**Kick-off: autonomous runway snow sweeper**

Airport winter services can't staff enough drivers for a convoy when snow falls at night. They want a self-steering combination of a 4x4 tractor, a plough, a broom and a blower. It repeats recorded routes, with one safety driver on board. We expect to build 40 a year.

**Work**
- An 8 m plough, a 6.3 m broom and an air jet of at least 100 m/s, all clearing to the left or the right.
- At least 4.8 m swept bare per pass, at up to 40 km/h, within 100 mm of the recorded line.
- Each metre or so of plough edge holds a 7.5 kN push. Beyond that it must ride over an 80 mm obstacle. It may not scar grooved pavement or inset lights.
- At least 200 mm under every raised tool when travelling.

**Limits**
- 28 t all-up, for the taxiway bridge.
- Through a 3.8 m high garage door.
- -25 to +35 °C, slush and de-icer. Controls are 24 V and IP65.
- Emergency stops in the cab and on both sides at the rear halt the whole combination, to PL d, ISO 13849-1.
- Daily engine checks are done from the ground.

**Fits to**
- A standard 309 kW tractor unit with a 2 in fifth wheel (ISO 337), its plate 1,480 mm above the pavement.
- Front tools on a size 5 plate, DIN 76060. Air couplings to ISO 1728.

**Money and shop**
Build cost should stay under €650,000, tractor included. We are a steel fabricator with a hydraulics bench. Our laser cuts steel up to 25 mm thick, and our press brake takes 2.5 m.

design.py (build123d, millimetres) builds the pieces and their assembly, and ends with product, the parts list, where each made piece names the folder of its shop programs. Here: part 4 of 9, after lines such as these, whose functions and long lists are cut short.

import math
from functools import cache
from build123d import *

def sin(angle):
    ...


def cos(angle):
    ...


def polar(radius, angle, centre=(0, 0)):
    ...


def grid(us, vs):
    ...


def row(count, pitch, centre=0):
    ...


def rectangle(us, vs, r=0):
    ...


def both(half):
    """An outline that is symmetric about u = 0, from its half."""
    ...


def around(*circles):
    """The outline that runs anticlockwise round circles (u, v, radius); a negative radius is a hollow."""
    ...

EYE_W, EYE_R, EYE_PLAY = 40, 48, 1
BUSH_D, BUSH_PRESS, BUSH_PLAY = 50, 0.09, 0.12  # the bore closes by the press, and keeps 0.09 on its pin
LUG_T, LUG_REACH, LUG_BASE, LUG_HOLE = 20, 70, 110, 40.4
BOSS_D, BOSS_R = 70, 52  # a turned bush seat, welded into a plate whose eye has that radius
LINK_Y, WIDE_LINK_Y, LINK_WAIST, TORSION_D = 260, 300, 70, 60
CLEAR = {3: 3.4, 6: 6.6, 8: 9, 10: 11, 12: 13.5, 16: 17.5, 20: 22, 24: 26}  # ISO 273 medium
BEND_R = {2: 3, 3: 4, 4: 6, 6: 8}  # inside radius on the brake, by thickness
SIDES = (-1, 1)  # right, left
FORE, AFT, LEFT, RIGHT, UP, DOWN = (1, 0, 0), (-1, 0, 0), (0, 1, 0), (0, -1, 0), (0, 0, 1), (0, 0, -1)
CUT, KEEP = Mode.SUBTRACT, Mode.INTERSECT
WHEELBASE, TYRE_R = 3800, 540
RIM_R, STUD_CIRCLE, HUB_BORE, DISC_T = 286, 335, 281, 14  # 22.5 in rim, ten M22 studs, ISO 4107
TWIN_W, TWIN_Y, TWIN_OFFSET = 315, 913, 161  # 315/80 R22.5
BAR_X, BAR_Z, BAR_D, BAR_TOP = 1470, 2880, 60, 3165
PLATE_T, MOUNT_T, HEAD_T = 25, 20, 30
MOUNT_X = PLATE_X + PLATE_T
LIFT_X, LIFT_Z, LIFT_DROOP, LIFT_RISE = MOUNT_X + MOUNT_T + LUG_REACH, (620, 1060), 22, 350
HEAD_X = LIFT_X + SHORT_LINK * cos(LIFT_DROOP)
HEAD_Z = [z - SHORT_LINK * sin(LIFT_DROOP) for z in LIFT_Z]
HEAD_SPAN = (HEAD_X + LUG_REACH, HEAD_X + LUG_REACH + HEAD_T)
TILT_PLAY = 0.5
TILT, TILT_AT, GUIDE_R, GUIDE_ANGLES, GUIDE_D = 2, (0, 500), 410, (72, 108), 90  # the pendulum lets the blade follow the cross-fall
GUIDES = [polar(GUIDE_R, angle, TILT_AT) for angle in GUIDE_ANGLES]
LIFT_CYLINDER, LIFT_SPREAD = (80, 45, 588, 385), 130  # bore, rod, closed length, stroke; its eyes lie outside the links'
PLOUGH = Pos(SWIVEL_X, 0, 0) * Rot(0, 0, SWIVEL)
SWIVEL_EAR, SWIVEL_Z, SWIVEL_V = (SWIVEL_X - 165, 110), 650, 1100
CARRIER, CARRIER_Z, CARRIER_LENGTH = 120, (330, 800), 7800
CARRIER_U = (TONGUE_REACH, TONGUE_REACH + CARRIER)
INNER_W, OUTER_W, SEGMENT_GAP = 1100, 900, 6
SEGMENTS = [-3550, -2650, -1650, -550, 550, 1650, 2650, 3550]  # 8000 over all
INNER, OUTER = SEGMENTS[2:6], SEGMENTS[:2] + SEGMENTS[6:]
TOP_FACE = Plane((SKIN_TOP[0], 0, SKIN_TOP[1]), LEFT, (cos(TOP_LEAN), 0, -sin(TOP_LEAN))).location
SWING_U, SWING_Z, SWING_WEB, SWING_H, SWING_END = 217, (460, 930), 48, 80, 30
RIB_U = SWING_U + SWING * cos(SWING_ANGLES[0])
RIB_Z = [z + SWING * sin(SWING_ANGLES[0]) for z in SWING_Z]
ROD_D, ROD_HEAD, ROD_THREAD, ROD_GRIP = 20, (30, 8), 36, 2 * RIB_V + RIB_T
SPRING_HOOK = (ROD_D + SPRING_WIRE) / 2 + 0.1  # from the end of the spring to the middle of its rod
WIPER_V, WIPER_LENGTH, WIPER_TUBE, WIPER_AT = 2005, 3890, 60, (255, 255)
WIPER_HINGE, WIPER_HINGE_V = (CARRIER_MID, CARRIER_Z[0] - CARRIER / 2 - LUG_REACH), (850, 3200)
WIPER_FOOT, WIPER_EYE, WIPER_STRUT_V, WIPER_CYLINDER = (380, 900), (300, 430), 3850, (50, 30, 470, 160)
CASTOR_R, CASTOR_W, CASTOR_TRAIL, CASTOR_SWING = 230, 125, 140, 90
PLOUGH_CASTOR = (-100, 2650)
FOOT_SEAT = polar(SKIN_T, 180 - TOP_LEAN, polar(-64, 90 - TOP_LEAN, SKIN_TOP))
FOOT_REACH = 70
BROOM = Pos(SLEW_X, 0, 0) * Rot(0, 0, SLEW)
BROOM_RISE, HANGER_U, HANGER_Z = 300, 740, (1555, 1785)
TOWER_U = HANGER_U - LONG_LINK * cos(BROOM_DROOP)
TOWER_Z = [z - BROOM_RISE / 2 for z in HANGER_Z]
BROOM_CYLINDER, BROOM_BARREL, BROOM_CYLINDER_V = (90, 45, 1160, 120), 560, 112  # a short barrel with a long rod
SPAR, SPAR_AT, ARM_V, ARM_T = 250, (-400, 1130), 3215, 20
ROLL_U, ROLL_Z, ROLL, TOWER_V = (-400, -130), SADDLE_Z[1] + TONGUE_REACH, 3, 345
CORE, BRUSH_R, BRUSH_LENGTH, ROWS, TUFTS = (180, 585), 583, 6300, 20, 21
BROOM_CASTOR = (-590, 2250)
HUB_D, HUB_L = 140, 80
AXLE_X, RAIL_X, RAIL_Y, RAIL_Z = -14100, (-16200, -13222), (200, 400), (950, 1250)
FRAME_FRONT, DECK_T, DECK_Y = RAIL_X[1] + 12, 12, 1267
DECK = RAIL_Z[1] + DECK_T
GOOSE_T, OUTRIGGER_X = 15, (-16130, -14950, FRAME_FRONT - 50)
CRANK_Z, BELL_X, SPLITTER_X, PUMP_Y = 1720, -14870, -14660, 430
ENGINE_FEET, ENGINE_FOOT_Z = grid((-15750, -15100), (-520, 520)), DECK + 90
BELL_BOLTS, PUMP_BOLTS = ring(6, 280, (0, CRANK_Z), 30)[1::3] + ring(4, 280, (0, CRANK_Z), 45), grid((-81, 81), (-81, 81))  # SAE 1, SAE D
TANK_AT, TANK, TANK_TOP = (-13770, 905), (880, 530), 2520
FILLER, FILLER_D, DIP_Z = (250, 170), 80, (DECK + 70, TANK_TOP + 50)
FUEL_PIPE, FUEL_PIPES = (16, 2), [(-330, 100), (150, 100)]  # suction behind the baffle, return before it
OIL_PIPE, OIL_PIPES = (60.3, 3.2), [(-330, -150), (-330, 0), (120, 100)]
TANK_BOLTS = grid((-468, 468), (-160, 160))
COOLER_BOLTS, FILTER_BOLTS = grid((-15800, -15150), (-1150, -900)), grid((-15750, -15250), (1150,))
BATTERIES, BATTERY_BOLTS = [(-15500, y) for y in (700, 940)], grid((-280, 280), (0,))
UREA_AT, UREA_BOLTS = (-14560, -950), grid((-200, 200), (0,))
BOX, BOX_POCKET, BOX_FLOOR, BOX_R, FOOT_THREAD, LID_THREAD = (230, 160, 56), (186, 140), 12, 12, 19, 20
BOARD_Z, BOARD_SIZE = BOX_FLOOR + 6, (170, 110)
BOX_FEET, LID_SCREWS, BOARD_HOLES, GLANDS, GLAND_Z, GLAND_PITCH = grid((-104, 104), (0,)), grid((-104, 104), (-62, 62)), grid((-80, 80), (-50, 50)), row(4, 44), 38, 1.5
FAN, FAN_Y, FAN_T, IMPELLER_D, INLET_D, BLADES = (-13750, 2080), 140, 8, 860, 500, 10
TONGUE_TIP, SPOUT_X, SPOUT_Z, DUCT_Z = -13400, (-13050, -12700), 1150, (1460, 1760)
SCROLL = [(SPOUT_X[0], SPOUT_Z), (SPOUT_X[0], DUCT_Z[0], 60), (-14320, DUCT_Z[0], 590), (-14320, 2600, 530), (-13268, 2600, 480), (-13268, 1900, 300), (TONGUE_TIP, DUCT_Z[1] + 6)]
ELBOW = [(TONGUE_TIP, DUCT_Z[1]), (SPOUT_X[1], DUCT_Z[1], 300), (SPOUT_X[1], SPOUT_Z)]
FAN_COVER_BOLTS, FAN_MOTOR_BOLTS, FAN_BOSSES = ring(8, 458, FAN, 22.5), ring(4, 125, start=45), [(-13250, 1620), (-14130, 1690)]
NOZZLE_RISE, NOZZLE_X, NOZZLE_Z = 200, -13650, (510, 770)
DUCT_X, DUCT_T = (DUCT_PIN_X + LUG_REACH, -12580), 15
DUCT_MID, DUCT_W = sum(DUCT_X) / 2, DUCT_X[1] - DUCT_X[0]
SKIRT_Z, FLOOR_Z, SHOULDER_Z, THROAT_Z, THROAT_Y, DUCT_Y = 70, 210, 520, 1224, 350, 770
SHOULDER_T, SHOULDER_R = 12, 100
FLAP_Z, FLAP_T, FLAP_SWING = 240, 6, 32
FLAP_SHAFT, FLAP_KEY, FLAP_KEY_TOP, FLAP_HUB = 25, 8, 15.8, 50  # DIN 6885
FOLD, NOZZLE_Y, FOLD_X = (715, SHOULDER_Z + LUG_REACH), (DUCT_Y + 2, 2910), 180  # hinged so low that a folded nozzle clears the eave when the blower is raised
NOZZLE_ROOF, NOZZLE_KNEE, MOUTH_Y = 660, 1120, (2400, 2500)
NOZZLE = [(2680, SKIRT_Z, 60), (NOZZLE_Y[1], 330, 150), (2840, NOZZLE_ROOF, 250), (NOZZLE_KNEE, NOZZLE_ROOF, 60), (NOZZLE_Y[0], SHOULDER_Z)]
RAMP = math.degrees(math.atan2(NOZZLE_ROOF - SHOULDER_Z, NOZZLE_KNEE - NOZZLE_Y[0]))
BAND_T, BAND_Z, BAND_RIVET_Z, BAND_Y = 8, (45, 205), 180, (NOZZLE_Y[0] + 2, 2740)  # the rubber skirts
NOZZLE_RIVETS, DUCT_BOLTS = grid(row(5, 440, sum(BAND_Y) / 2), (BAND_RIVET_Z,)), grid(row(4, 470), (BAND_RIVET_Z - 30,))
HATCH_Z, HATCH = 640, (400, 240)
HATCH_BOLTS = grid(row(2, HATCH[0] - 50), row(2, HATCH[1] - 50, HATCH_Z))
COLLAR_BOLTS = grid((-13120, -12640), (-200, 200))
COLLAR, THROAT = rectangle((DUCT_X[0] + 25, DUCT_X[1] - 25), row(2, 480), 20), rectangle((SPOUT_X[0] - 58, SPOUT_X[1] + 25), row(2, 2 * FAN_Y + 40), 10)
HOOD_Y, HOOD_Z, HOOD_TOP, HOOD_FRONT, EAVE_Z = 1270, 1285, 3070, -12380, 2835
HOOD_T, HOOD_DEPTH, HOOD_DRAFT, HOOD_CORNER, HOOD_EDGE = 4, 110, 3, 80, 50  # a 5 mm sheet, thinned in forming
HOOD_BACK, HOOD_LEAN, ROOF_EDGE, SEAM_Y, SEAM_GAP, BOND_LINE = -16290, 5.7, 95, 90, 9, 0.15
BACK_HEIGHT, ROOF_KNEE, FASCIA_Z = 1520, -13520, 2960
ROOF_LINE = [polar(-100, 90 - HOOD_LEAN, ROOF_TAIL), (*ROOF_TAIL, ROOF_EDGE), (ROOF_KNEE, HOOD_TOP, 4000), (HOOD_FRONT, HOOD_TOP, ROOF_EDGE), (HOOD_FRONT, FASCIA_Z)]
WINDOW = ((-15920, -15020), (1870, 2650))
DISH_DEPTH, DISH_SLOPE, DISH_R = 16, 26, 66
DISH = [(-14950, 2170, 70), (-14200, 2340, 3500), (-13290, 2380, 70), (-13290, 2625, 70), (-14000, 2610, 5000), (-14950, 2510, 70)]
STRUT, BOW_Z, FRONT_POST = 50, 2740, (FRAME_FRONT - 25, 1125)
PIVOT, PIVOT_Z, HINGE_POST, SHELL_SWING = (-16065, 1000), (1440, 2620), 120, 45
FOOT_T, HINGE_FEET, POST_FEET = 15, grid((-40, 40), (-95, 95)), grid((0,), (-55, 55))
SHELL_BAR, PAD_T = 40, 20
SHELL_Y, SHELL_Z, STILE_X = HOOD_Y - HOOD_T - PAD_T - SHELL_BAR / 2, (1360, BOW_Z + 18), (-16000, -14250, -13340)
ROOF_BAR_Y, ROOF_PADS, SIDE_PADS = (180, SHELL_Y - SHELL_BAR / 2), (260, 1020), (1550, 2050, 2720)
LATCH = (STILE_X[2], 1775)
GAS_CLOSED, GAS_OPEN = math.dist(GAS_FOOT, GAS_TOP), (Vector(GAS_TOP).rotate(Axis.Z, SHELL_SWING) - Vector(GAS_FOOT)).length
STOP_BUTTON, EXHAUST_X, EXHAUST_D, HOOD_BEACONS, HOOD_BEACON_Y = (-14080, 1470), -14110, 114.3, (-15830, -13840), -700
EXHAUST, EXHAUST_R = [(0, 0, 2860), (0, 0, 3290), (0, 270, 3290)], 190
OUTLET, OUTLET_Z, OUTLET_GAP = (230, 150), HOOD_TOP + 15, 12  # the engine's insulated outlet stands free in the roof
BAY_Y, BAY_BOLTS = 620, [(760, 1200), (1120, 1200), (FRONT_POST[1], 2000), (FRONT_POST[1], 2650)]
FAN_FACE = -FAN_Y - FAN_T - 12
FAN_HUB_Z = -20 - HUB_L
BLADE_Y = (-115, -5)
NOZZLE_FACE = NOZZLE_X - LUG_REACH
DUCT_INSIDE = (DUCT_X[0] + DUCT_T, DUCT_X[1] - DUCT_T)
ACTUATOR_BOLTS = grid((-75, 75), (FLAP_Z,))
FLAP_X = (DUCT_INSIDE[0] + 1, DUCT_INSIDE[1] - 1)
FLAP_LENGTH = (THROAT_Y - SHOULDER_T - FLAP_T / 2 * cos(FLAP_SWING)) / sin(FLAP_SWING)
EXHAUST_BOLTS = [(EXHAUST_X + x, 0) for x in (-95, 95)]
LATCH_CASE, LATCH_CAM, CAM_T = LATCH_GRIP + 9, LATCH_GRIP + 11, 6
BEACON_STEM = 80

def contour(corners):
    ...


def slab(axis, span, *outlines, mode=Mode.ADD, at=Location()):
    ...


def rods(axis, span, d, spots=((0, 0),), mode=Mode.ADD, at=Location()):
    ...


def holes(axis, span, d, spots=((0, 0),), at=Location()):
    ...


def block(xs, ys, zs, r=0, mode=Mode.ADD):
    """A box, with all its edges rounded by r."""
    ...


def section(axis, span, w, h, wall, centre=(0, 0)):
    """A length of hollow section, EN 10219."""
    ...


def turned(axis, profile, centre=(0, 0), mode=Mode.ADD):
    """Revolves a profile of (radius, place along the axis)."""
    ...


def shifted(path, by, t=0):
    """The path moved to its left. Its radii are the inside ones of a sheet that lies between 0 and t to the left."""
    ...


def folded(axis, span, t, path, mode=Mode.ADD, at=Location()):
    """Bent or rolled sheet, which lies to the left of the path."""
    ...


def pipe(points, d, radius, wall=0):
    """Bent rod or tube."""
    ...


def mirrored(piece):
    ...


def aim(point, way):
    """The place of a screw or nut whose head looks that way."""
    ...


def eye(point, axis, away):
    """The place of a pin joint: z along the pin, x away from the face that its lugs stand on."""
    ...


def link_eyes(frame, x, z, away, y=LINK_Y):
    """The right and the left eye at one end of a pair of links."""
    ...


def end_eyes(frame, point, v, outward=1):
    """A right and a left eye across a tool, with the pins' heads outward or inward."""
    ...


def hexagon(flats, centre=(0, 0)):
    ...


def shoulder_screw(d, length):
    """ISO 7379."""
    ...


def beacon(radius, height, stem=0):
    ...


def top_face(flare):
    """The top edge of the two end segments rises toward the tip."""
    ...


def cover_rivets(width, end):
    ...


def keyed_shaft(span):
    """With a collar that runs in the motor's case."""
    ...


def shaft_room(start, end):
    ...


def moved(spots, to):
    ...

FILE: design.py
def make_sweeper_engine():
    with BuildPart() as p:
        slab("x", (-15900, BELL_X - 120), both([(190, 1350, 30), (290, 1600), (290, 1850), (210, 1950), (210, 2290, 40)]))
        rods("x", (BELL_X - 120, BELL_X), 610, [(0, CRANK_Z)])
        holes("x", (BELL_X - 20, BELL_X), 511.2, [(0, CRANK_Z)])
        holes("x", (BELL_X - 30, BELL_X), 12, BELL_BOLTS)
        slab("z", (2290, 2340), *(rectangle(row(2, 125, x), row(2, 300), 20) for x in row(6, 145, -15450)))
        rods("x", (-15600, -15300), 260, [(320, 2080)])
        rods("x", (-15880, -15640), 190, [(-360, 1800)])
        rods("x", (-15990, -15900), 300, [(0, CRANK_Z)])
        slab("x", (-15200, -14450), rectangle((-330, 330), (2400, 2860), 80))
        rods("z", (2200, 2450), 130, [(-15100, 150)])
        rods("x", (-14500, EXHAUST_X + 85), 170, [(0, 2740)])
        rods("z", (2740, OUTLET_Z), OUTLET[1], [(EXHAUST_X, 0)])
        slab("z", (OUTLET_Z - 40, OUTLET_Z), rectangle(row(2, OUTLET[0], EXHAUST_X), row(2, OUTLET[1]), 60))
        holes("z", (EXHAUST[0][2] - 10, OUTLET_Z), EXHAUST_D + 0.7, [(EXHAUST_X, 0)])
        holes("z", (OUTLET_Z - 25, OUTLET_Z), 10, EXHAUST_BOLTS)
        for x, y in ENGINE_FEET:
            slab("x", row(2, 120, x), [(y * 0.4, 1400), (y * 0.8, ENGINE_FOOT_Z), (y * 1.12, ENGINE_FOOT_Z), (y * 1.12, ENGINE_FOOT_Z + 20), (y * 0.85, ENGINE_FOOT_Z + 20), (y * 0.45, 1580)])
        holes("z", (ENGINE_FOOT_Z, ENGINE_FOOT_Z + 20), CLEAR[16], ENGINE_FEET)
    return p.part


def make_splitter():
    with BuildPart() as p:
        turned("x", [(0, BELL_X - 8), (255.5, BELL_X - 8), (255.5, BELL_X), (305, BELL_X), (305, BELL_X + 15), (240, BELL_X + 15), (160, BELL_X + 90), (0, BELL_X + 90)], (0, CRANK_Z))
        slab("x", (BELL_X + 80, SPLITTER_X), rectangle(row(2, 2 * PUMP_Y + 320), row(2, 330, CRANK_Z), 120))
        holes("x", (BELL_X, BELL_X + 15), CLEAR[12], BELL_BOLTS)
        for y in row(3, PUMP_Y):
            holes("x", (SPLITTER_X - 15, SPLITTER_X), 152.4, [(y, CRANK_Z)])
            holes("x", (SPLITTER_X - 30, SPLITTER_X), 16, moved(PUMP_BOLTS, (y, CRANK_Z)))
    return p.part


def pump(length, size):
    with BuildPart() as p:
        rods("z", (-12, 0), 152.3)
        slab("z", (0, 20), rectangle(row(2, 205), row(2, 205), 20))
        rods("z", (20, length), size)
        block((-50, 50), (-size / 2 - 40, size / 2 + 40), (length - 120, length - 10), 8)
        holes("z", (0, 20), CLEAR[16], PUMP_BOLTS)
    return p.part


@cache
def make_main_pump():
    return pump(400, 185)


def make_service_pump():
    return pump(210, 150)


def make_cooler():
    (x0, x1), (z0, z1) = WINDOW
    with BuildPart() as p:
        block((x0, x1), (-1150, -1030), (z0 - 20, z1 + 20), 10)
        rods("y", (-1030, -880), 720, [((x0 + x1) / 2, (z0 + z1) / 2)])
        slab("y", (-1150, -1140), *(rectangle(row(2, 24, x), (z0 + 20, z1 - 20)) for x in row(16, 52, (x0 + x1) / 2)), mode=CUT)
        for x in (COOLER_BOLTS[0][0], COOLER_BOLTS[2][0]):
            block(row(2, 70, x), (-1190, -860), (DECK, DECK + 10))
            block(row(2, 60, x), (-1090, -1030), (DECK + 5, z0))
        holes("z", (DECK, DECK + 10), CLEAR[10], COOLER_BOLTS)
    return p.part


def make_air_filter():
    (x0, y), (x1, _) = FILTER_BOLTS
    with BuildPart() as p:
        turned("x", [(0, x0 + 20), (170, x0 + 20), (190, x0 + 40), (190, x1 - 40), (170, x1 - 20), (0, x1 - 20)], (y - 170, 2250))
        block((x0 - 30, x1 + 30), row(2, 70, y), (DECK, DECK + 10))
        block(row(2, 120, (x0 + x1) / 2), row(2, 50, y - 25), (DECK + 5, 2260))
        holes("z", (DECK, DECK + 10), CLEAR[10], FILTER_BOLTS)
    return p.part


@cache
def make_battery():
    with BuildPart() as p:
        block((-300, 300), (-112, 112), (0, 10))
        block((-256, 256), (-111, 111), (5, 215), 5)
        rods("z", (215, 235), 19, [(215, -70), (215, 70)])
        holes("z", (0, 10), CLEAR[10], BATTERY_BOLTS)
    return p.part


def make_urea_tank():
    with BuildPart() as p:
        block((-225, 225), (-150, 150), (0, 10))
        block((-170, 170), (-200, 200), (5, 480), 40)
        rods("z", (470, 520), 80)
        holes("z", (0, 10), CLEAR[10], UREA_BOLTS)
    return p.part


@cache
def make_tank_base():
    with BuildPart() as p:
        slab("z", (DECK, DECK + 10), rectangle(row(2, TANK[0] + 110), row(2, TANK[1] + 20), 20))
        holes("z", (DECK, DECK + 10), CLEAR[10], TANK_BOLTS)
    return p.part


@cache
def make_tank_shell():
    """Two halves make a tank of 560 l: one for fuel, one for oil."""
    x, y, r = TANK[0] / 2, TANK[1] / 2, BEND_R[4]
    with BuildPart() as p:
        folded("z", (DECK + 10, TANK_TOP), 4, [(x, 0), (x, y, r), (-x, y, r), (-x, 0)])
    return p.part


@cache
def make_tank_baffle():
    with BuildPart() as p:
        slab("x", row(2, 4), rectangle(row(2, TANK[1] - 8), (DECK + 70, TANK_TOP - 150), 10))
        holes("x", row(2, 4), 160, [(0, z) for z in row(3, 380, 1930)])
    return p.part


def tank_lid(side, pipe_size, spots):
    span = (TANK_TOP, TANK_TOP + 12)
    with BuildPart() as p:
        slab("z", span, rectangle(row(2, TANK[0] + 16), row(2, TANK[1] + 16), 15))
        holes("z", span, FILLER_D + 0.4, [(FILLER[0], side * FILLER[1])])
        holes("z", span, pipe_size[0] + 0.4, spots)
    return p.part


def make_fuel_lid():
    return tank_lid(-1, FUEL_PIPE, FUEL_PIPES)


def make_oil_lid():
    return tank_lid(1, OIL_PIPE, OIL_PIPES)


def dip_pipe(d, wall):
    with BuildPart() as p:
        rods("z", DIP_Z, d)
        holes("z", DIP_Z, d - 2 * wall)
    return p.part


@cache
def make_fuel_pipe():
    return dip_pipe(*FUEL_PIPE)


@cache
def make_oil_pipe():
    return dip_pipe(*OIL_PIPE)


@cache
def make_tank_filler():
    with BuildPart() as p:
        turned("z", [(0, -12), (FILLER_D / 2, -12), (FILLER_D / 2, 0), (50, 0), (50, 6), (42, 6), (42, 30), (55, 30), (55, 60, 10), (0, 60)])
    return p.part


# ---------------------------------------------------------------- controller


@cache
def make_controller_case():
    length, width, height = BOX
    with BuildPart() as p:
        slab("z", (0, height), rectangle(row(2, length), row(2, width)))
        slab("z", (BOX_FLOOR, height), rectangle(row(2, BOX_POCKET[0]), row(2, BOX_POCKET[1]), BOX_R), mode=CUT)
        holes("z", (0, FOOT_THREAD), 8, BOX_FEET)
        holes("z", (height - LID_THREAD, height), 8, LID_SCREWS)
        holes("z", (BOX_FLOOR - 8, BOX_FLOOR), 3, BOARD_HOLES)
        holes("y", (-width / 2, -BOX_POCKET[1] / 2), 20, [(x, GLAND_Z) for x in GLANDS])
    return p.part


@cache
def make_controller_gasket():
    with BuildPart() as p:
        slab("z", (0, 2), rectangle(row(2, BOX[0]), row(2, BOX[1]), 4))
        slab("z", (0, 2), rectangle(row(2, BOX_POCKET[0]), row(2, BOX_POCKET[1]), BOX_R), mode=CUT)
        holes("z", (0, 2), CLEAR[8], LID_SCREWS)
    return p.part

@cache
def make_controller_lid():
    with BuildPart() as p:
        slab("z", (0, 4), rectangle(row(2, BOX[0]), row(2, BOX[1]), 4))
        holes("z", (0, 4), CLEAR[8], LID_SCREWS)
    return p.part


@cache
def make_controller_board():
    """Its status lamp is for service, and is read with the lid off."""
    with BuildPart() as p:
        slab("z", (0, 1.6), rectangle(row(2, BOARD_SIZE[0]), row(2, BOARD_SIZE[1])))
        holes("z", (0, 1.6), 3.2, BOARD_HOLES)
    return p.part


@cache
def make_board_spacer():
    with BuildPart() as p:
        rods("z", (BOX_FLOOR, BOARD_Z), 6)
        holes("z", (BOX_FLOOR, BOARD_Z), 3.2)
    return p.part


@cache
def make_gland():
    with BuildPart() as p:
        rods("z", (-9, 0), 20)
        slab("z", (0, 6), hexagon(24))
        rods("z", (6, 26), 23)
        holes("z", (-9, 26), 13)
    return p.part


@cache
def make_stop_button():
    with BuildPart() as p:
        turned("z", [(0, -50), (9, -50), (9, -15), (11, -15), (11, 0), (36, 0), (36, 4), (14, 6), (14, 22), (30, 24), (30, 40, 10), (0, 42)])
    return p.part


# ---------------------------------------------------------------- fan


def make_scroll():
    with BuildPart() as p:
        folded("y", row(2, 2 * FAN_Y), 4, SCROLL)
    return p.part


def make_elbow():
    with BuildPart() as p:
        folded("y", row(2, 2 * FAN_Y), 4, [(TONGUE_TIP + 8, DUCT_Z[1]), *ELBOW[1:]])
    return p.part


def fan_side(opening):
    outer, elbow = shifted(SCROLL[:6], 10, 4), shifted(ELBOW, 10, 4)
    slab("y", row(2, FAN_T), [*outer[:5], (outer[5][0], elbow[0][1], 20), *elbow[1:]])
    holes("y", row(2, FAN_T), opening, [FAN])


def make_fan_drive_side():
    with BuildPart() as p:
        fan_side(IMPELLER_D + 16)
        holes("y", row(2, FAN_T), 8, FAN_COVER_BOLTS)
    return p.part


def make_fan_inlet_side():
    with BuildPart() as p:
        fan_side(INLET_D + 0.3)
    return p.part


def make_inlet_ring():
    with BuildPart() as p:
        rods("y", (BLADE_Y[1] - 5, 175), INLET_D, [FAN])
        holes("y", (BLADE_Y[1] - 5, 175), INLET_D - 10, [FAN])
    return p.part


def make_inlet_guard():
    """Slots of 20, more than 120 from the impeller: ISO 13857."""
    with BuildPart() as p:
        rods("y", (175, 178), INLET_D + 12, [FAN])
        slab("y", (175, 178), *(rectangle(row(2, 2 * math.sqrt(238**2 - (abs(z) + 10) ** 2), FAN[0]), row(2, 20, FAN[1] + z), 6) for z in row(18, 26)), mode=CUT)
    return p.part


@cache
def make_fan_boss():
    with BuildPart() as p:
        rods("z", (FAN_Y + FAN_T, RAIL_Y[0] - GOOSE_T), 50)
        holes("z", (FAN_Y + FAN_T, RAIL_Y[0] - GOOSE_T), 16)
    return p.part


def make_fan_cover():
    span = (FAN_FACE, -FAN_Y - FAN_T)
    with BuildPart() as p:
        rods("y", span, 956, [FAN])
        holes("y", span, 152.8, [FAN])
        holes("y", span, CLEAR[8], FAN_COVER_BOLTS)
        holes("y", span, 12, moved(FAN_MOTOR_BOLTS, FAN))
    return p.part


def make_fan_motor():
    with BuildPart() as p:
        rods("z", (-12, 0), 152.4)
        rods("z", (0, 20), 290)
        rods("z", (20, 260), 190)
        rods("z", (-30, 200), 160, at=Pos(0, 0, 260) * Rot(0, -35, 0))
        holes("z", (0, 20), CLEAR[12], FAN_MOTOR_BOLTS)
        shaft_room(-12, 200)
    return p.part


def make_fan_shaft():
    with BuildPart() as p:
        keyed_shaft((FAN_HUB_Z, 200))
        holes("z", (FAN_HUB_Z, FAN_HUB_Z + 40), 16)
    return p.part


def make_hub_washer():
    with BuildPart() as p:
        rods("z", (FAN_HUB_Z - 12, FAN_HUB_Z), 110)
        holes("z", (FAN_HUB_Z - 12, FAN_HUB_Z), CLEAR[16])
    return p.part


def make_impeller_disc():
    with BuildPart() as p:
        rods("y", (BLADE_Y[0] - 8, BLADE_Y[0]), IMPELLER_D)
        holes("y", (BLADE_Y[0] - 8, BLADE_Y[0]), HUB_D + 0.4)
    return p.part


def make_impeller_ring():
    with BuildPart() as p:
        rods("y", (BLADE_Y[1], BLADE_Y[1] + 5), IMPELLER_D)
        holes("y", (BLADE_Y[1], BLADE_Y[1] + 5), INLET_D + 12)
    return p.part


@cache
def make_impeller_blade():
    with BuildPart() as p:
        folded("y", BLADE_Y, 4, [polar(272, 0), (*polar(352, -11), 330), polar(IMPELLER_D / 2 - 12, -26)])
    return p.part


# ---------------------------------------------------------------- diverter and nozzles


def make_nozzle_hanger():
    with BuildPart() as p:
        slab("x", (NOZZLE_FACE - 20, NOZZLE_FACE), both([(330, NOZZLE_Z[0] - 75, 25), (380, RAIL_Z[0] - 60, 60), (380, RAIL_Z[0])]))
    return p.part


@cache
def make_nozzle_gusset():
    x = NOZZLE_FACE - 20
    with BuildPart() as p:
        slab("y", row(2, 15), [(x, NOZZLE_Z[0] - 40), (x - 25, NOZZLE_Z[0] - 40), (x - 250, RAIL_Z[0] - 25), (x - 250, RAIL_Z[0]), (x, RAIL_Z[0])])
    return p.part


def diverter_wall(span, shaft_d):
    slab("x", span, both([(DUCT_Y, SKIRT_Z, 10), (DUCT_Y, SHOULDER_Z), (THROAT_Y, SHOULDER_Z, SHOULDER_R), (THROAT_Y, THROAT_Z)]))
    holes("x", span, shaft_d, [(0, FLAP_Z)])


def make_diverter_back():
    with BuildPart() as p:
        diverter_wall((DUCT_X[0], DUCT_INSIDE[0]), 20.4)
    return p.part


def make_diverter_front():
    with BuildPart() as p:
        diverter_wall((DUCT_INSIDE[1], DUCT_X[1]), 33)
        holes("x", (DUCT_INSIDE[1], DUCT_X[1]), 10, ACTUATOR_BOLTS)
        holes("x", (DUCT_INSIDE[1], DUCT_X[1]), 8, HATCH_BOLTS + DUCT_BOLTS)
        slab("x", (DUCT_INSIDE[1], DUCT_X[1]), rectangle(row(2, HATCH[0] - 90), row(2, HATCH[1] - 70, HATCH_Z), 30), mode=CUT)
    return p.part


@cache
def make_access_cover():
    """Comes off for clearing ice from the flap."""
    span = (DUCT_X[1], DUCT_X[1] + 6)
    with BuildPart() as p:
        slab("x", span, rectangle(row(2, HATCH[0]), row(2, HATCH[1], HATCH_Z), 35))
        holes("x", span, CLEAR[8], HATCH_BOLTS)
    return p.part


@cache
def make_diverter_skirt():
    span = (DUCT_X[1], DUCT_X[1] + BAND_T)
    with BuildPart() as p:
        slab("x", span, both([(DUCT_Y - 2, BAND_Z[0]), (DUCT_Y - 2, BAND_Z[1]), (110, BAND_Z[1]), (100, BAND_RIVET_Z)]))
        holes("x", span, CLEAR[8], DUCT_BOLTS)
    return p.part


@cache
def make_diverter_rail():
    span = (DUCT_X[1] + BAND_T, DUCT_X[1] + BAND_T + 3)
    with BuildPart() as p:
        slab("x", span, rectangle(row(2, 2 * DUCT_Y - 4), row(2, 50, DUCT_BOLTS[0][1]), 8))
        holes("x", span, CLEAR[8] + 1, DUCT_BOLTS)
    return p.part


@cache
def make_diverter_rib():
    x = DUCT_X[1]
    with BuildPart() as p:
        slab("y", row(2, 10), [(x, FLOOR_Z), (x + 60, FLOOR_Z + 20, 10), (x + 60, 620, 100), (x + 10, 800), (x, 800)])
    return p.part


def make_diverter_floor():
    with BuildPart() as p:
        slab("z", (FLOOR_Z - 6, FLOOR_Z), rectangle(DUCT_INSIDE, row(2, 2 * DUCT_Y)))
    return p.part


@cache
def make_diverter_shoulder():
    with BuildPart() as p:
        folded("x", row(2, DUCT_W - 2 * DUCT_T), SHOULDER_T, [(DUCT_Y, SHOULDER_Z), (THROAT_Y, SHOULDER_Z, SHOULDER_R), (THROAT_Y, THROAT_Z)])
    return p.part


def make_throat_plate():
    span = (THROAT_Z, THROAT_Z + 8)
    with BuildPart() as p:
        slab("z", span, rectangle(DUCT_X, row(2, 2 * THROAT_Y + 20), 10))
        slab("z", span, THROAT, mode=CUT)
        holes("z", span, 8, COLLAR_BOLTS)
    return p.part


def make_throat_collar():
    span = (THROAT_Z + 8, THROAT_Z + 20)
    with BuildPart() as p:
        slab("z", span, COLLAR)
        slab("z", span, rectangle((SPOUT_X[0] - 24, SPOUT_X[1] + 12), row(2, 2 * (FAN_Y + FAN_T) + 3)), mode=CUT)
        holes("z", span, CLEAR[8], COLLAR_BOLTS)
    return p.part


def make_collar_frame():
    span = (THROAT_Z + 20, THROAT_Z + 24)
    with BuildPart() as p:
        slab("z", span, COLLAR)
        slab("z", span, THROAT, mode=CUT)
        holes("z", span, CLEAR[8], COLLAR_BOLTS)
    return p.part


def make_flap_bar():
    with BuildPart() as p:
        block((FLAP_X[0], FLAP_X[1] - FLAP_HUB), row(2, 40), row(2, 40))
        holes("x", (FLAP_X[0], FLAP_X[0] + 32), 16)
    return p.part


def make_flap_hub():
    span = (FLAP_X[1] - FLAP_HUB, FLAP_X[1])
    with BuildPart() as p:
        block(span, row(2, 40), row(2, 40))
        holes("x", span, FLAP_SHAFT)
        block(span, (0, FLAP_KEY_TOP), row(2, FLAP_KEY), mode=CUT)
    return p.part


def make_flap_pivot():
    return shoulder_screw(20, 20)


def make_flap():
    """The air presses it on the side that it shuts, so it is turned over with the fan throttled."""
    with BuildPart() as p:
        slab("y", row(2, FLAP_T), rectangle((FLAP_X[0] + 2, FLAP_X[1] - 2), (20, FLAP_LENGTH), 3))
    return p.part


def make_flap_actuator():
    with BuildPart() as p:
        slab("x", (0, 12), rectangle(row(2, 190), row(2, 110), 12))
        turned("x", [(0, 10), (55, 10), (55, 110, 14), (0, 110)])
        block((15, 95), row(2, 70), (30, 160), 8)
        block((10, 110), row(2, 180), (150, 265), 12)
        holes("x", (0, 12), CLEAR[10], moved(ACTUATOR_BOLTS, (0, -FLAP_Z)))
        turned("x", [(0, 0), (12.55, 0), (12.55, 49.9), (30.5, 49.9), (30.5, 80.1), (0, 80.1)], mode=CUT)
    return p.part


def make_actuator_shaft():
    with BuildPart() as p:
        turned("x", [(0, -DUCT_T - 45), (11.5, -DUCT_T - 45), (12.48, -DUCT_T - 44), (12.48, 50), (30, 50), (30, 80), (0, 80)])
        block((-DUCT_T - 43, -DUCT_T - 3), (8, FLAP_KEY_TOP - 0.3), row(2, FLAP_KEY - 0.05))
    return p.part


@cache
def make_nozzle_side():
    with BuildPart() as p:
        slab("x", row(2, 4), shifted([(NOZZLE_Y[0], SKIRT_Z), *NOZZLE], 0, 4))
        holes("x", row(2, 4), 6.2, NOZZLE_RIVETS)
    return p.part


@cache
def make_nozzle_wrap():
    """Turns the air round at the tip, so that it blows back under the machine."""
    with BuildPart() as p:
        folded("x", row(2, DUCT_W - 8), 4, [(MOUTH_Y[0], SKIRT_Z), *NOZZLE])
    return p.part


@cache
def make_nozzle_floor():
    with BuildPart() as p:
        slab("z", (FLOOR_Z - 4, FLOOR_Z), rectangle(row(2, DUCT_W - 8), (NOZZLE_Y[0], MOUTH_Y[1])))
    return p.part


@cache
def make_nozzle_skirt():
    with BuildPart() as p:
        slab("x", row(2, BAND_T), [(BAND_Y[0], BAND_Z[0]), (BAND_Y[1] - 60, BAND_Z[0], 10), (BAND_Y[1], 130, 10), (BAND_Y[1], BAND_Z[1]), (BAND_Y[0], BAND_Z[1])])
        holes("x", row(2, BAND_T), 6.2, NOZZLE_RIVETS)
    return p.part


@cache
def make_nozzle_rail():
    with BuildPart() as p:
        slab("x", row(2, 3), rectangle(BAND_Y, row(2, 50, BAND_RIVET_Z), 8))
        holes("x", row(2, 3), 6.2, NOZZLE_RIVETS)
    return p.part


@cache
def make_nozzle_hinge():
    """Its sole lies on the nozzle's ramp."""
    root = (NOZZLE_Y[0] - FOLD[0], -LUG_REACH)
    heel, toe = polar(30, RAMP, root), polar(330, RAMP, root)
    with BuildPart() as p:
        slab("z", row(2, EYE_W), [(-EYE_R, -EYE_R, EYE_R - 1), (50, -EYE_R), heel, toe, (toe[0], 75, 10), (-EYE_R, 75, EYE_R - 1)])
        holes("z", row(2, EYE_W), BUSH_D)
    return p.part


@cache
def make_nozzle_bar():
    """Leads the load of the hinges and of the cylinder from the thin wrap into the sides."""
    with BuildPart() as p:
        slab("z", (-24, -4), rectangle(row(2, DUCT_W - 8), row(2, 150)))
    return p.part


# ---------------------------------------------------------------- hood


def drafted(outline, grow, taper):
    """A prism from 80 inside the hood side's rim to beyond its face; at the rim it is the outline, grown."""
    size = grow + 80 * sin(taper) / cos(taper)
    return Solid.extrude_taper(Plane.XZ.offset(HOOD_DEPTH + 80 - HOOD_Y) * Face(contour(outline).offset_2d(size)), Vector(LEFT) * (HOOD_DEPTH + 90), taper)


def side_form(inset):
    """All that lies under the left side's outer face, moved in by inset; it runs on past the rim and the lower edge."""
    face, low = HOOD_Y - inset, HOOD_Z - 150
    with BuildPart() as p:
        add(drafted([(*polar(-150, 90 - HOOD_LEAN, (HOOD_BACK, HOOD_Z)), ROOF_EDGE), *ROOF_LINE[1:4], (HOOD_FRONT, low, ROOF_EDGE)], -inset, HOOD_DRAFT))
        split(bisect_by=Plane.XZ.offset(-face))
        fillet(p.faces().sort_by(Axis.Y)[-1].edges(), HOOD_CORNER - inset)
        for opening in (rectangle((FRAME_FRONT - 5, HOOD_FRONT + 200), (low - 200, EAVE_Z), 50), rectangle(*((a + 35, b - 35) for a, b in WINDOW), 50)):
            pocket = drafted(opening, inset, -HOOD_DRAFT)
            add(pocket, mode=CUT)
            add(p.solid().fillet(HOOD_EDGE - inset, [e for e in p.edges() if pocket.distance_to(e @ 0.5) < 0.01 and is_ridge(p.part, e)]), mode=Mode.REPLACE)
        dish = contour(DISH).offset_2d(inset * sin(DISH_SLOPE / 2) / cos(DISH_SLOPE / 2)) if inset else contour(DISH)
        extrude(Plane.XZ.offset(-face) * Face(dish), DISH_DEPTH, dir=RIGHT, taper=90 - DISH_SLOPE, mode=CUT)
        for y, radius in ((face - DISH_DEPTH, DISH_R + inset), (face, DISH_R - inset)):
            add(p.solid().fillet(radius, [e for e in p.edges().filter_by_position(Axis.Y, y - 0.01, y + 0.01) if is_ridge(p.part, e)]), mode=Mode.REPLACE)
    return p.part


def is_ridge(solid, edge):
    """A sharp edge that lies outside the hood side's rim."""
    a, b = (f.normal_at(edge @ 0.5) for f in solid.faces() if edge in f.edges())
    return a.get_angle(b) > 20 and edge.bounding_box().max.Y > HOOD_Y - HOOD_DEPTH


@cache
def make_left_hood_side():
    """One moulding with its eave, window and swept recess."""
    outside, inside = side_form(0), side_form(HOOD_T)
    with BuildPart() as p:
        add(outside)
        add(inside, mode=CUT)
        block((HOOD_BACK - 100, HOOD_FRONT + 100), (HOOD_Y - HOOD_DEPTH, HOOD_Y + 10), (HOOD_Z, HOOD_TOP + 100), mode=KEEP)
        holes("y", (HOOD_Y - HOOD_T, HOOD_Y), 22.5, [STOP_BUTTON, LATCH])
    return p.part


@cache
def make_right_hood_side():
    return mirrored(make_left_hood_side())


@cache
def make_left_roof():
    """Hot-bent from the same plastic as the side, and solvent-bonded to its rim: too deep to form in one"""
    with BuildPart() as p:
        folded("y", (SEAM_Y, HOOD_Y - HOOD_DEPTH - BOND_LINE), HOOD_T, [c if c[2] else c[:2] for c in shifted(ROOF_LINE, -HOOD_T)])
    return p.part


@cache
def make_right_roof():
    """With a hole for each beacon's cable."""
    half = mirrored(make_left_roof())
    with BuildPart() as p:
        add(half)
        for lamp in HOOD_LAMPS:
            holes("z", (-10, 5), 11, at=lamp)
    return p.part


@cache
def make_roof_seam():
    """Stands still, and covers the gap between the shells."""
    with BuildPart() as p:
        folded("y", row(2, 2 * SEAM_Y + 40), 3, [c if c[2] else c[:2] for c in shifted(ROOF_LINE, SEAM_GAP)])
        slab("z", (0, 20), rectangle(*(row(2, size + 2 * OUTLET_GAP) for size in OUTLET), 60 + OUTLET_GAP), mode=CUT, at=on_roof(EXHAUST_X))
    return p.part


def keel(outline):
    """Stands on a bow and carries the roof seam."""
    with BuildPart() as p:
        slab("y", row(2, 6), [*shifted(ROOF_LINE, SEAM_GAP), (HOOD_FRONT, BOW_Z), (HOOD_BACK, BOW_Z)])
        slab("y", row(2, 6), [*outline, (outline[-1][0], OUTLET_Z), (outline[0][0], OUTLET_Z)], mode=KEEP)
    return p.part


@cache
def make_rear_keel():
    return keel([(PIVOT[0] - 25, BOW_Z + STRUT), (PIVOT[0] + 25, BOW_Z + STRUT), (PIVOT[0] + 150, 2870, 100), (EXHAUST_X - 150, 3030)])


@cache
def make_front_keel():
    x = FRONT_POST[0]
    return keel([(EXHAUST_X + 150, 3030), (x - 120, 2980, 100), (x - 25, BOW_Z + STRUT), (x + 25, BOW_Z + STRUT), (x + 120, 2980, 100), (HOOD_FRONT - 120, 3030)])


@cache
def make_back_wall():
    with BuildPart() as p:
        slab("x", (0, 2), rectangle(row(2, 2 * (HOOD_Y - HOOD_DEPTH - 14)), (0, BACK_HEIGHT), 10))
        slab("x", (0, 2), *(rectangle(row(2, 460, y), row(2, 40, z), 15) for y, z in grid(row(3, 510), row(13, 80, 800))), mode=CUT)
        slab("x", (0, 2), *(rectangle(row(2, 160, s * (HOOD_Y - HOOD_DEPTH)), row(2, 60, PIVOT_Z[1] - HOOD_Z + 5), 15) for s in SIDES), mode=CUT)
    return p.part


@cache
def make_wall_web():
    """Holds the leaning back wall on a hinge post."""
    low, high = (polar(s, 90 - HOOD_LEAN, polar(2, -HOOD_LEAN, (HOOD_BACK, HOOD_Z))) for s in (10, BACK_HEIGHT - 60))
    with BuildPart() as p:
        slab("y", row(2, 4), [low, (PIVOT[0] - HINGE_POST / 2, low[1]), (PIVOT[0] - HINGE_POST / 2, high[1]), high])
    return p.part


@cache
def make_hinge_post():
    with BuildPart() as p:
        section("z", (DECK + FOOT_T, BOW_Z + STRUT), HINGE_POST, HINGE_POST, 5)
    return p.part


@cache
def make_hood_post():
    with BuildPart() as p:
        section("z", (DECK + FOOT_T, BOW_Z + STRUT), STRUT, STRUT, 8)
        holes("x", (10, STRUT / 2), 8, [(0, z) for _, z in BAY_BOLTS[2:]])
    return p.part


def post_foot(length, wide, spots):
    with BuildPart() as p:
        slab("z", (0, FOOT_T), rectangle(row(2, length), row(2, wide), 8))
        holes("z", (0, FOOT_T), CLEAR[12] + 1.5, spots)
    return p.part


@cache
def make_hinge_foot():
    return post_foot(HINGE_POST + 10, 240, HINGE_FEET)


@cache
def make_post_foot():
    return post_foot(STRUT, 150, POST_FEET)


def hood_bow(half):
    with BuildPart() as p:
        section("y", (-half, half), STRUT, STRUT, 5, (0, BOW_Z + STRUT / 2))
    return p.part


@cache
def make_front_bow():
    return hood_bow(FRONT_POST[1] - STRUT / 2)


@cache
def make_rear_bow():
    return hood_bow(PIVOT[1] - LUG_REACH - HINGE_POST)


@cache
def make_latch_keeper():
    """The shell shuts on its tip, and the latch's cam turns behind its hook."""
    x, root, hook, tip = LATCH[0], FRONT_POST[1] + STRUT / 2, HOOD_Y - LATCH_CAM + 0.2, HOOD_Y - HOOD_T
    with BuildPart() as p:
        slab("z", row(2, 12), [(x + 96, root), (x + 114, root), (x + 110, hook + 25), (x + 62, tip, 5), (x + 26, tip, 5), (x + 26, hook, 5), (x + 96, hook)])
    return p.part


def shell_stile(k, *spots):
    with BuildPart() as p:
        section("z", (SHELL_Z[0] - SHELL_BAR / 2, round(ROOF_BARS[k].position.Z) - HOOD_T - PAD_T - 8), SHELL_BAR, SHELL_BAR, 3)
        if spots:
            holes("y", row(2, SHELL_BAR), 22.5, spots)
    return p.part


@cache
def make_hinge_stile():
    return shell_stile(0)


@cache
def make_middle_stile():
    return shell_stile(1)


@cache
def make_latch_stile():
    return shell_stile(2, (0, LATCH[1]))


def shell_rail(k):
    with BuildPart() as p:
        section("x", (STILE_X[k] + SHELL_BAR / 2, STILE_X[k + 1] - SHELL_BAR / 2), SHELL_BAR, SHELL_BAR, 3)
    return p.part


@cache
def make_rear_shell_rail():
    return shell_rail(0)


@cache
def make_front_shell_rail():
    return shell_rail(1)


@cache
def make_roof_bar():
    with BuildPart() as p:
        section("y", ROOF_BAR_Y, SHELL_BAR, SHELL_BAR, 3, (0, -HOOD_T - PAD_T - SHELL_BAR / 2))
    return p.part


@cache
def make_hinge_arm():
    x, y = STILE_X[0] - PIVOT[0], ROOF_BAR_Y[1] - PIVOT[1]
    with BuildPart() as p:
        slab("z", row(2, LUG_T), around((0, 0, BOSS_R), (x + SHELL_BAR / 2, y, 0), (x - SHELL_BAR / 2, y, 0)))
        holes("z", row(2, LUG_T), BOSS_D + 0.4)
    return p.part


@cache
def make_shell_pad():
    """Bonded between shell and frame, it gives in shear as the plastic grows and shrinks by 5 each way."""
    with BuildPart() as p:
        block(row(2, 28), row(2, 140), (-HOOD_T - PAD_T, -HOOD_T))
    return p.part


@cache
def make_latch_spacer():
    with BuildPart() as p:
        rods("z", (-HOOD_T - PAD_T, -HOOD_T), 35)
        holes("z", (-HOOD_T - PAD_T, -HOOD_T), 23)
    return p.part


@cache
def make_strut_bracket():
    with BuildPart() as p:
        slab("z", (0, PAD_T), rectangle(row(2, 40), (-18, 58), 10))
        holes("z", (0, PAD_T), 8)
    return p.part


@cache
def make_strut_screw():
    return shoulder_screw(10, 16)


def strut_eye():
    rods("z", row(2, 12), 22)
    holes("z", row(2, 12), 10.1)


@cache
def make_strut_barrel():
    """Its piston meets the guide when the shell is fully open."""
    guide = GAS_OPEN - GAS_CLOSED + 130
    with BuildPart() as p:
        strut_eye()
        turned("x", [(0, 8), (5, 8), (5, 30), (11, 34), (11, guide + 30), (5.05, guide + 30), (5.05, guide), (9, guide), (9, 45), (0, 45)])
    return p.part


@cache
def make_strut_rod():
    piston = 130 - GAS_CLOSED
    with BuildPart() as p:
        strut_eye()
        turned("x", [(0, -8), (5, -8), (5, piston), (8.95, piston), (8.95, piston - 12), (0, piston - 12)])
    return p.part


@cache
def make_latch_case():
    with BuildPart() as p:
        turned("z", [(6.05, -LATCH_CASE), (11, -LATCH_CASE), (11, 0), (15, 0), (15, 4, 2), (8.1, 5), (8.1, -6.1), (6.05, -6.1)])
    return p.part


@cache
def make_latch_spindle():
    with BuildPart() as p:
        turned("z", [(0, -LATCH_CAM), (9, -LATCH_CAM), (9, -LATCH_CASE - 0.1), (6, -LATCH_CASE - 0.1), (6, -6), (8, -6), (8, -2), (0, -2)])
        for span in ((-2, 4), (0.5 - LATCH_CAM - CAM_T, -LATCH_CAM)):
            block(row(2, 8), row(2, 8), span)
        holes("z", (0.5 - LATCH_CAM - CAM_T, 12 - LATCH_CAM), 6)
    return p.part


@cache
def make_latch_cam():
    """It turns behind the keeper's hook."""
    span = (-LATCH_CAM - CAM_T, -LATCH_CAM)
    with BuildPart() as p:
        slab("z", span, rectangle((-12, 58), row(2, 24), 10))
        slab("z", span, rectangle(row(2, 8.3), row(2, 8.3)), mode=CUT)
    return p.part


@cache
def make_hood_grille():
    (x0, x1), (z0, z1) = WINDOW
    with BuildPart() as p:
        slab("y", row(2, 3), rectangle((x0 - 30, x1 + 30), (z0 - 30, z1 + 30), 20))
        slab("y", row(2, 3), *(rectangle(row(2, 76, x), row(2, 46, z)) for x, z in grid(row(10, 88, (x0 + x1) / 2), row(13, 58, (z0 + z1) / 2))), mode=CUT)
    return p.part


def make_exhaust_pipe():
    with BuildPart() as p:
        pipe(EXHAUST, EXHAUST_D, EXHAUST_R, 3.6)
    return p.part


def make_exhaust_flange():
    """Bolted to the engine; it keeps the rain off the gap in the roof."""
    span = (OUTLET_Z, OUTLET_Z + 10)
    with BuildPart() as p:
        slab("z", span, rectangle(row(2, OUTLET[0] + 50, EXHAUST_X), row(2, OUTLET[1] + 50), 80))
        holes("z", span, EXHAUST_D + 0.3, [(EXHAUST_X, 0)])
        holes("z", span, CLEAR[10], EXHAUST_BOLTS)
    return p.part


@cache
def make_beacon_foot():
    with BuildPart() as p:
        rods("z", (0, 12), 120)
        holes("z", (0, 12), 10)
    return p.part


def make_tail_beacon():
    return beacon(80, 115, BEACON_STEM)


def make_hood_beacon():
    return beacon(80, 115, BEACON_STEM)


@cache
def make_left_bay_wall():
    """The folded nozzle stands in the corner that it makes."""
    top = FASCIA_Z - 30
    with BuildPart() as p:
        folded("z", (990, top), 3, [(FRAME_FRONT, DECK_Y), (FRAME_FRONT, BAY_Y, BEND_R[3]), (-12650, BAY_Y)])
        slab("y", (BAY_Y, BAY_Y + 3), [(-13085, 980), (-13085, 1820, 30), (-12640, 2290), (-12600, 980)], mode=CUT)
        slab("x", (FRAME_FRONT, FRAME_FRONT + 3), [(DECK_Y + 5, 1600), (1020, 1600, 40), (1020, 1850, 40), (DECK_Y + 5, 1850)], mode=CUT)
        slab("x", (FRAME_FRONT, FRAME_FRONT + 3), rectangle((HOOD_Y - HOOD_DEPTH - 15, HOOD_Y + 20), (EAVE_Z - 55, top + 20), 10), mode=CUT)
        holes("x", (FRAME_FRONT, FRAME_FRONT + 3), CLEAR[8], BAY_BOLTS)
    return p.part


def make_right_bay_wall():
    return mirrored(make_left_bay_wall())


# ---------------------------------------------------------------- where the copies stand

def wheels(x):
    return [Pos(x, 0, TYRE_R) * Rot(0, 0, 90 - s * 90) for s in SIDES]


def bar_seat(y):
    return Pos(BAR_X + 55, y, BAR_Z + BAR_D / 2 + 10)


TWINS = [Pos(0, TWIN_Y, 0) * Rot(0, 0, turn) * Pos(0, -TWIN_OFFSET - DISC_T, 0) for turn in (0, 180)]
SIDE_MARKERS = [Pos(-790, -1245, 800), *(Pos(x, s * y, z) * Rot(0, 0, 90 + s * 90) for s in SIDES for x, y, z in ((-3190, 1262, 810), (-4680, 1250, 630)))]


LIFT_ROOTS, LIFT_TIPS = [link_eyes(Location(), LIFT_X, z, FORE) for z in LIFT_Z], [link_eyes(Location(), HEAD_X, z, AFT) for z in HEAD_Z]
LIFT_FOOT, LIFT_TOP = eye((LIFT_X, 0, LIFT_Z[0] - LIFT_SPREAD), LEFT, FORE), eye((HEAD_X, 0, HEAD_Z[1] + LIFT_SPREAD), LEFT, AFT)
TILT_EYES = [eye((HEAD_SPAN[1] - EYE_W / 2, y, z), AFT, UP) for y, z in (TILT_AT, *GUIDES)]
TILT_PINS = [e * Pos(0, 0, EYE_PLAY - TILT_PLAY) for e in TILT_EYES]
SWIVEL_PINS = [PLOUGH * eye((0, 0, z), way, AFT) for z, way in zip(CARRIER_Z, (UP, UP))]
SWIVEL_FEET = [eye((SWIVEL_EAR[0], s * SWIVEL_EAR[1], SWIVEL_Z), DOWN, FORE) for s in SIDES]
SWIVEL_TOPS = [PLOUGH * eye((CARRIER_U[0] - LUG_REACH, s * SWIVEL_V, SWIVEL_Z), DOWN, AFT) for s in SIDES]
PLOUGH_STEMS = [PLOUGH * Pos(PLOUGH_CASTOR[0], s * PLOUGH_CASTOR[1], 0) for s in SIDES]
PLOUGH_VALVE = Plane((MOUNT_X + MOUNT_T, 0, 1240), LEFT, FORE).location
WIPER_HINGES = [end_eyes(PLOUGH, WIPER_HINGE, v)[side] for side in (0, 1) for v in WIPER_HINGE_V]
WIPER_FEET, WIPER_TOPS = (end_eyes(PLOUGH, point, WIPER_STRUT_V) for point in (WIPER_FOOT, WIPER_EYE))
WIPER_STRIPS = [PLOUGH * Pos(0, v, 0) for s in SIDES for v in row(2, WIPER_LENGTH / 2, s * WIPER_V)]


def segment(v):
    return PLOUGH * Pos(0, v, 0)


def flare(v):
    return (v == SEGMENTS[-1]) - (v == SEGMENTS[0])


def width(v):
    return INNER_W if v in INNER else OUTER_W


def deflector_seat(v):
    return segment(v) * top_face(flare(v)) * TOP_FACE.inverse()


def cover_seat(number, end):
    v = SEGMENTS[number - 1]
    return segment(v + sum(x for x, _ in cover_rivets(width(v), end)) / 2)

def swing_rods(u, heights, side):
    return [segment(v) * aim((u, side * ROD_GRIP / 2, z), (0, side, 0)) for v in SEGMENTS for z in heights]


def spring_seat(v):
    foot, head = Vector(SWING_U, v, SWING_Z[0]), Vector(RIB_U, v, RIB_Z[1])
    return PLOUGH * aim(foot, head - foot) * Pos(0, 0, -SPRING_HOOK)


def rod_seat(v):
    return segment(v) * Pos(FOOT_SEAT[0] - FOOT_REACH, 0, FOOT_SEAT[1])


def trailing(stem):
    """A castor trails straight back, whatever its tool's angle."""
    return Pos(stem.position)


def castor_wheel(stem, y=0):
    return trailing(stem) * Pos(-CASTOR_TRAIL, y, CASTOR_R)


HANGER_EYES, TOWER_EYES = [link_eyes(BROOM, HANGER_U, z, AFT, WIDE_LINK_Y) for z in HANGER_Z], [link_eyes(BROOM, TOWER_U, z, FORE, WIDE_LINK_Y) for z in TOWER_Z]
BROOM_FEET = [BROOM * eye((HANGER_U, s * BROOM_CYLINDER_V, HANGER_Z[0]), (0, -s, 0), AFT) for s in SIDES]
BROOM_TOPS = [BROOM * eye((TOWER_U, s * BROOM_CYLINDER_V, TOWER_Z[1]), (0, -s, 0), FORE) for s in SIDES]
ROLL_EYES = [BROOM * eye((u, 0, ROLL_Z), FORE, DOWN) for u in ROLL_U]
CORE_HALVES = [BROOM * Pos(CORE[0], 0, CORE[1]) * Rot(90 - s * 90, 0, 0) for s in SIDES]
MOTOR_SEATS = [half * Pos(0, ARM_V + ARM_T, 0) * Rot(-90, 0, 0) for half in CORE_HALVES]
BROOM_STEMS = [BROOM * Pos(BROOM_CASTOR[0], s * BROOM_CASTOR[1], 0) for s in SIDES]
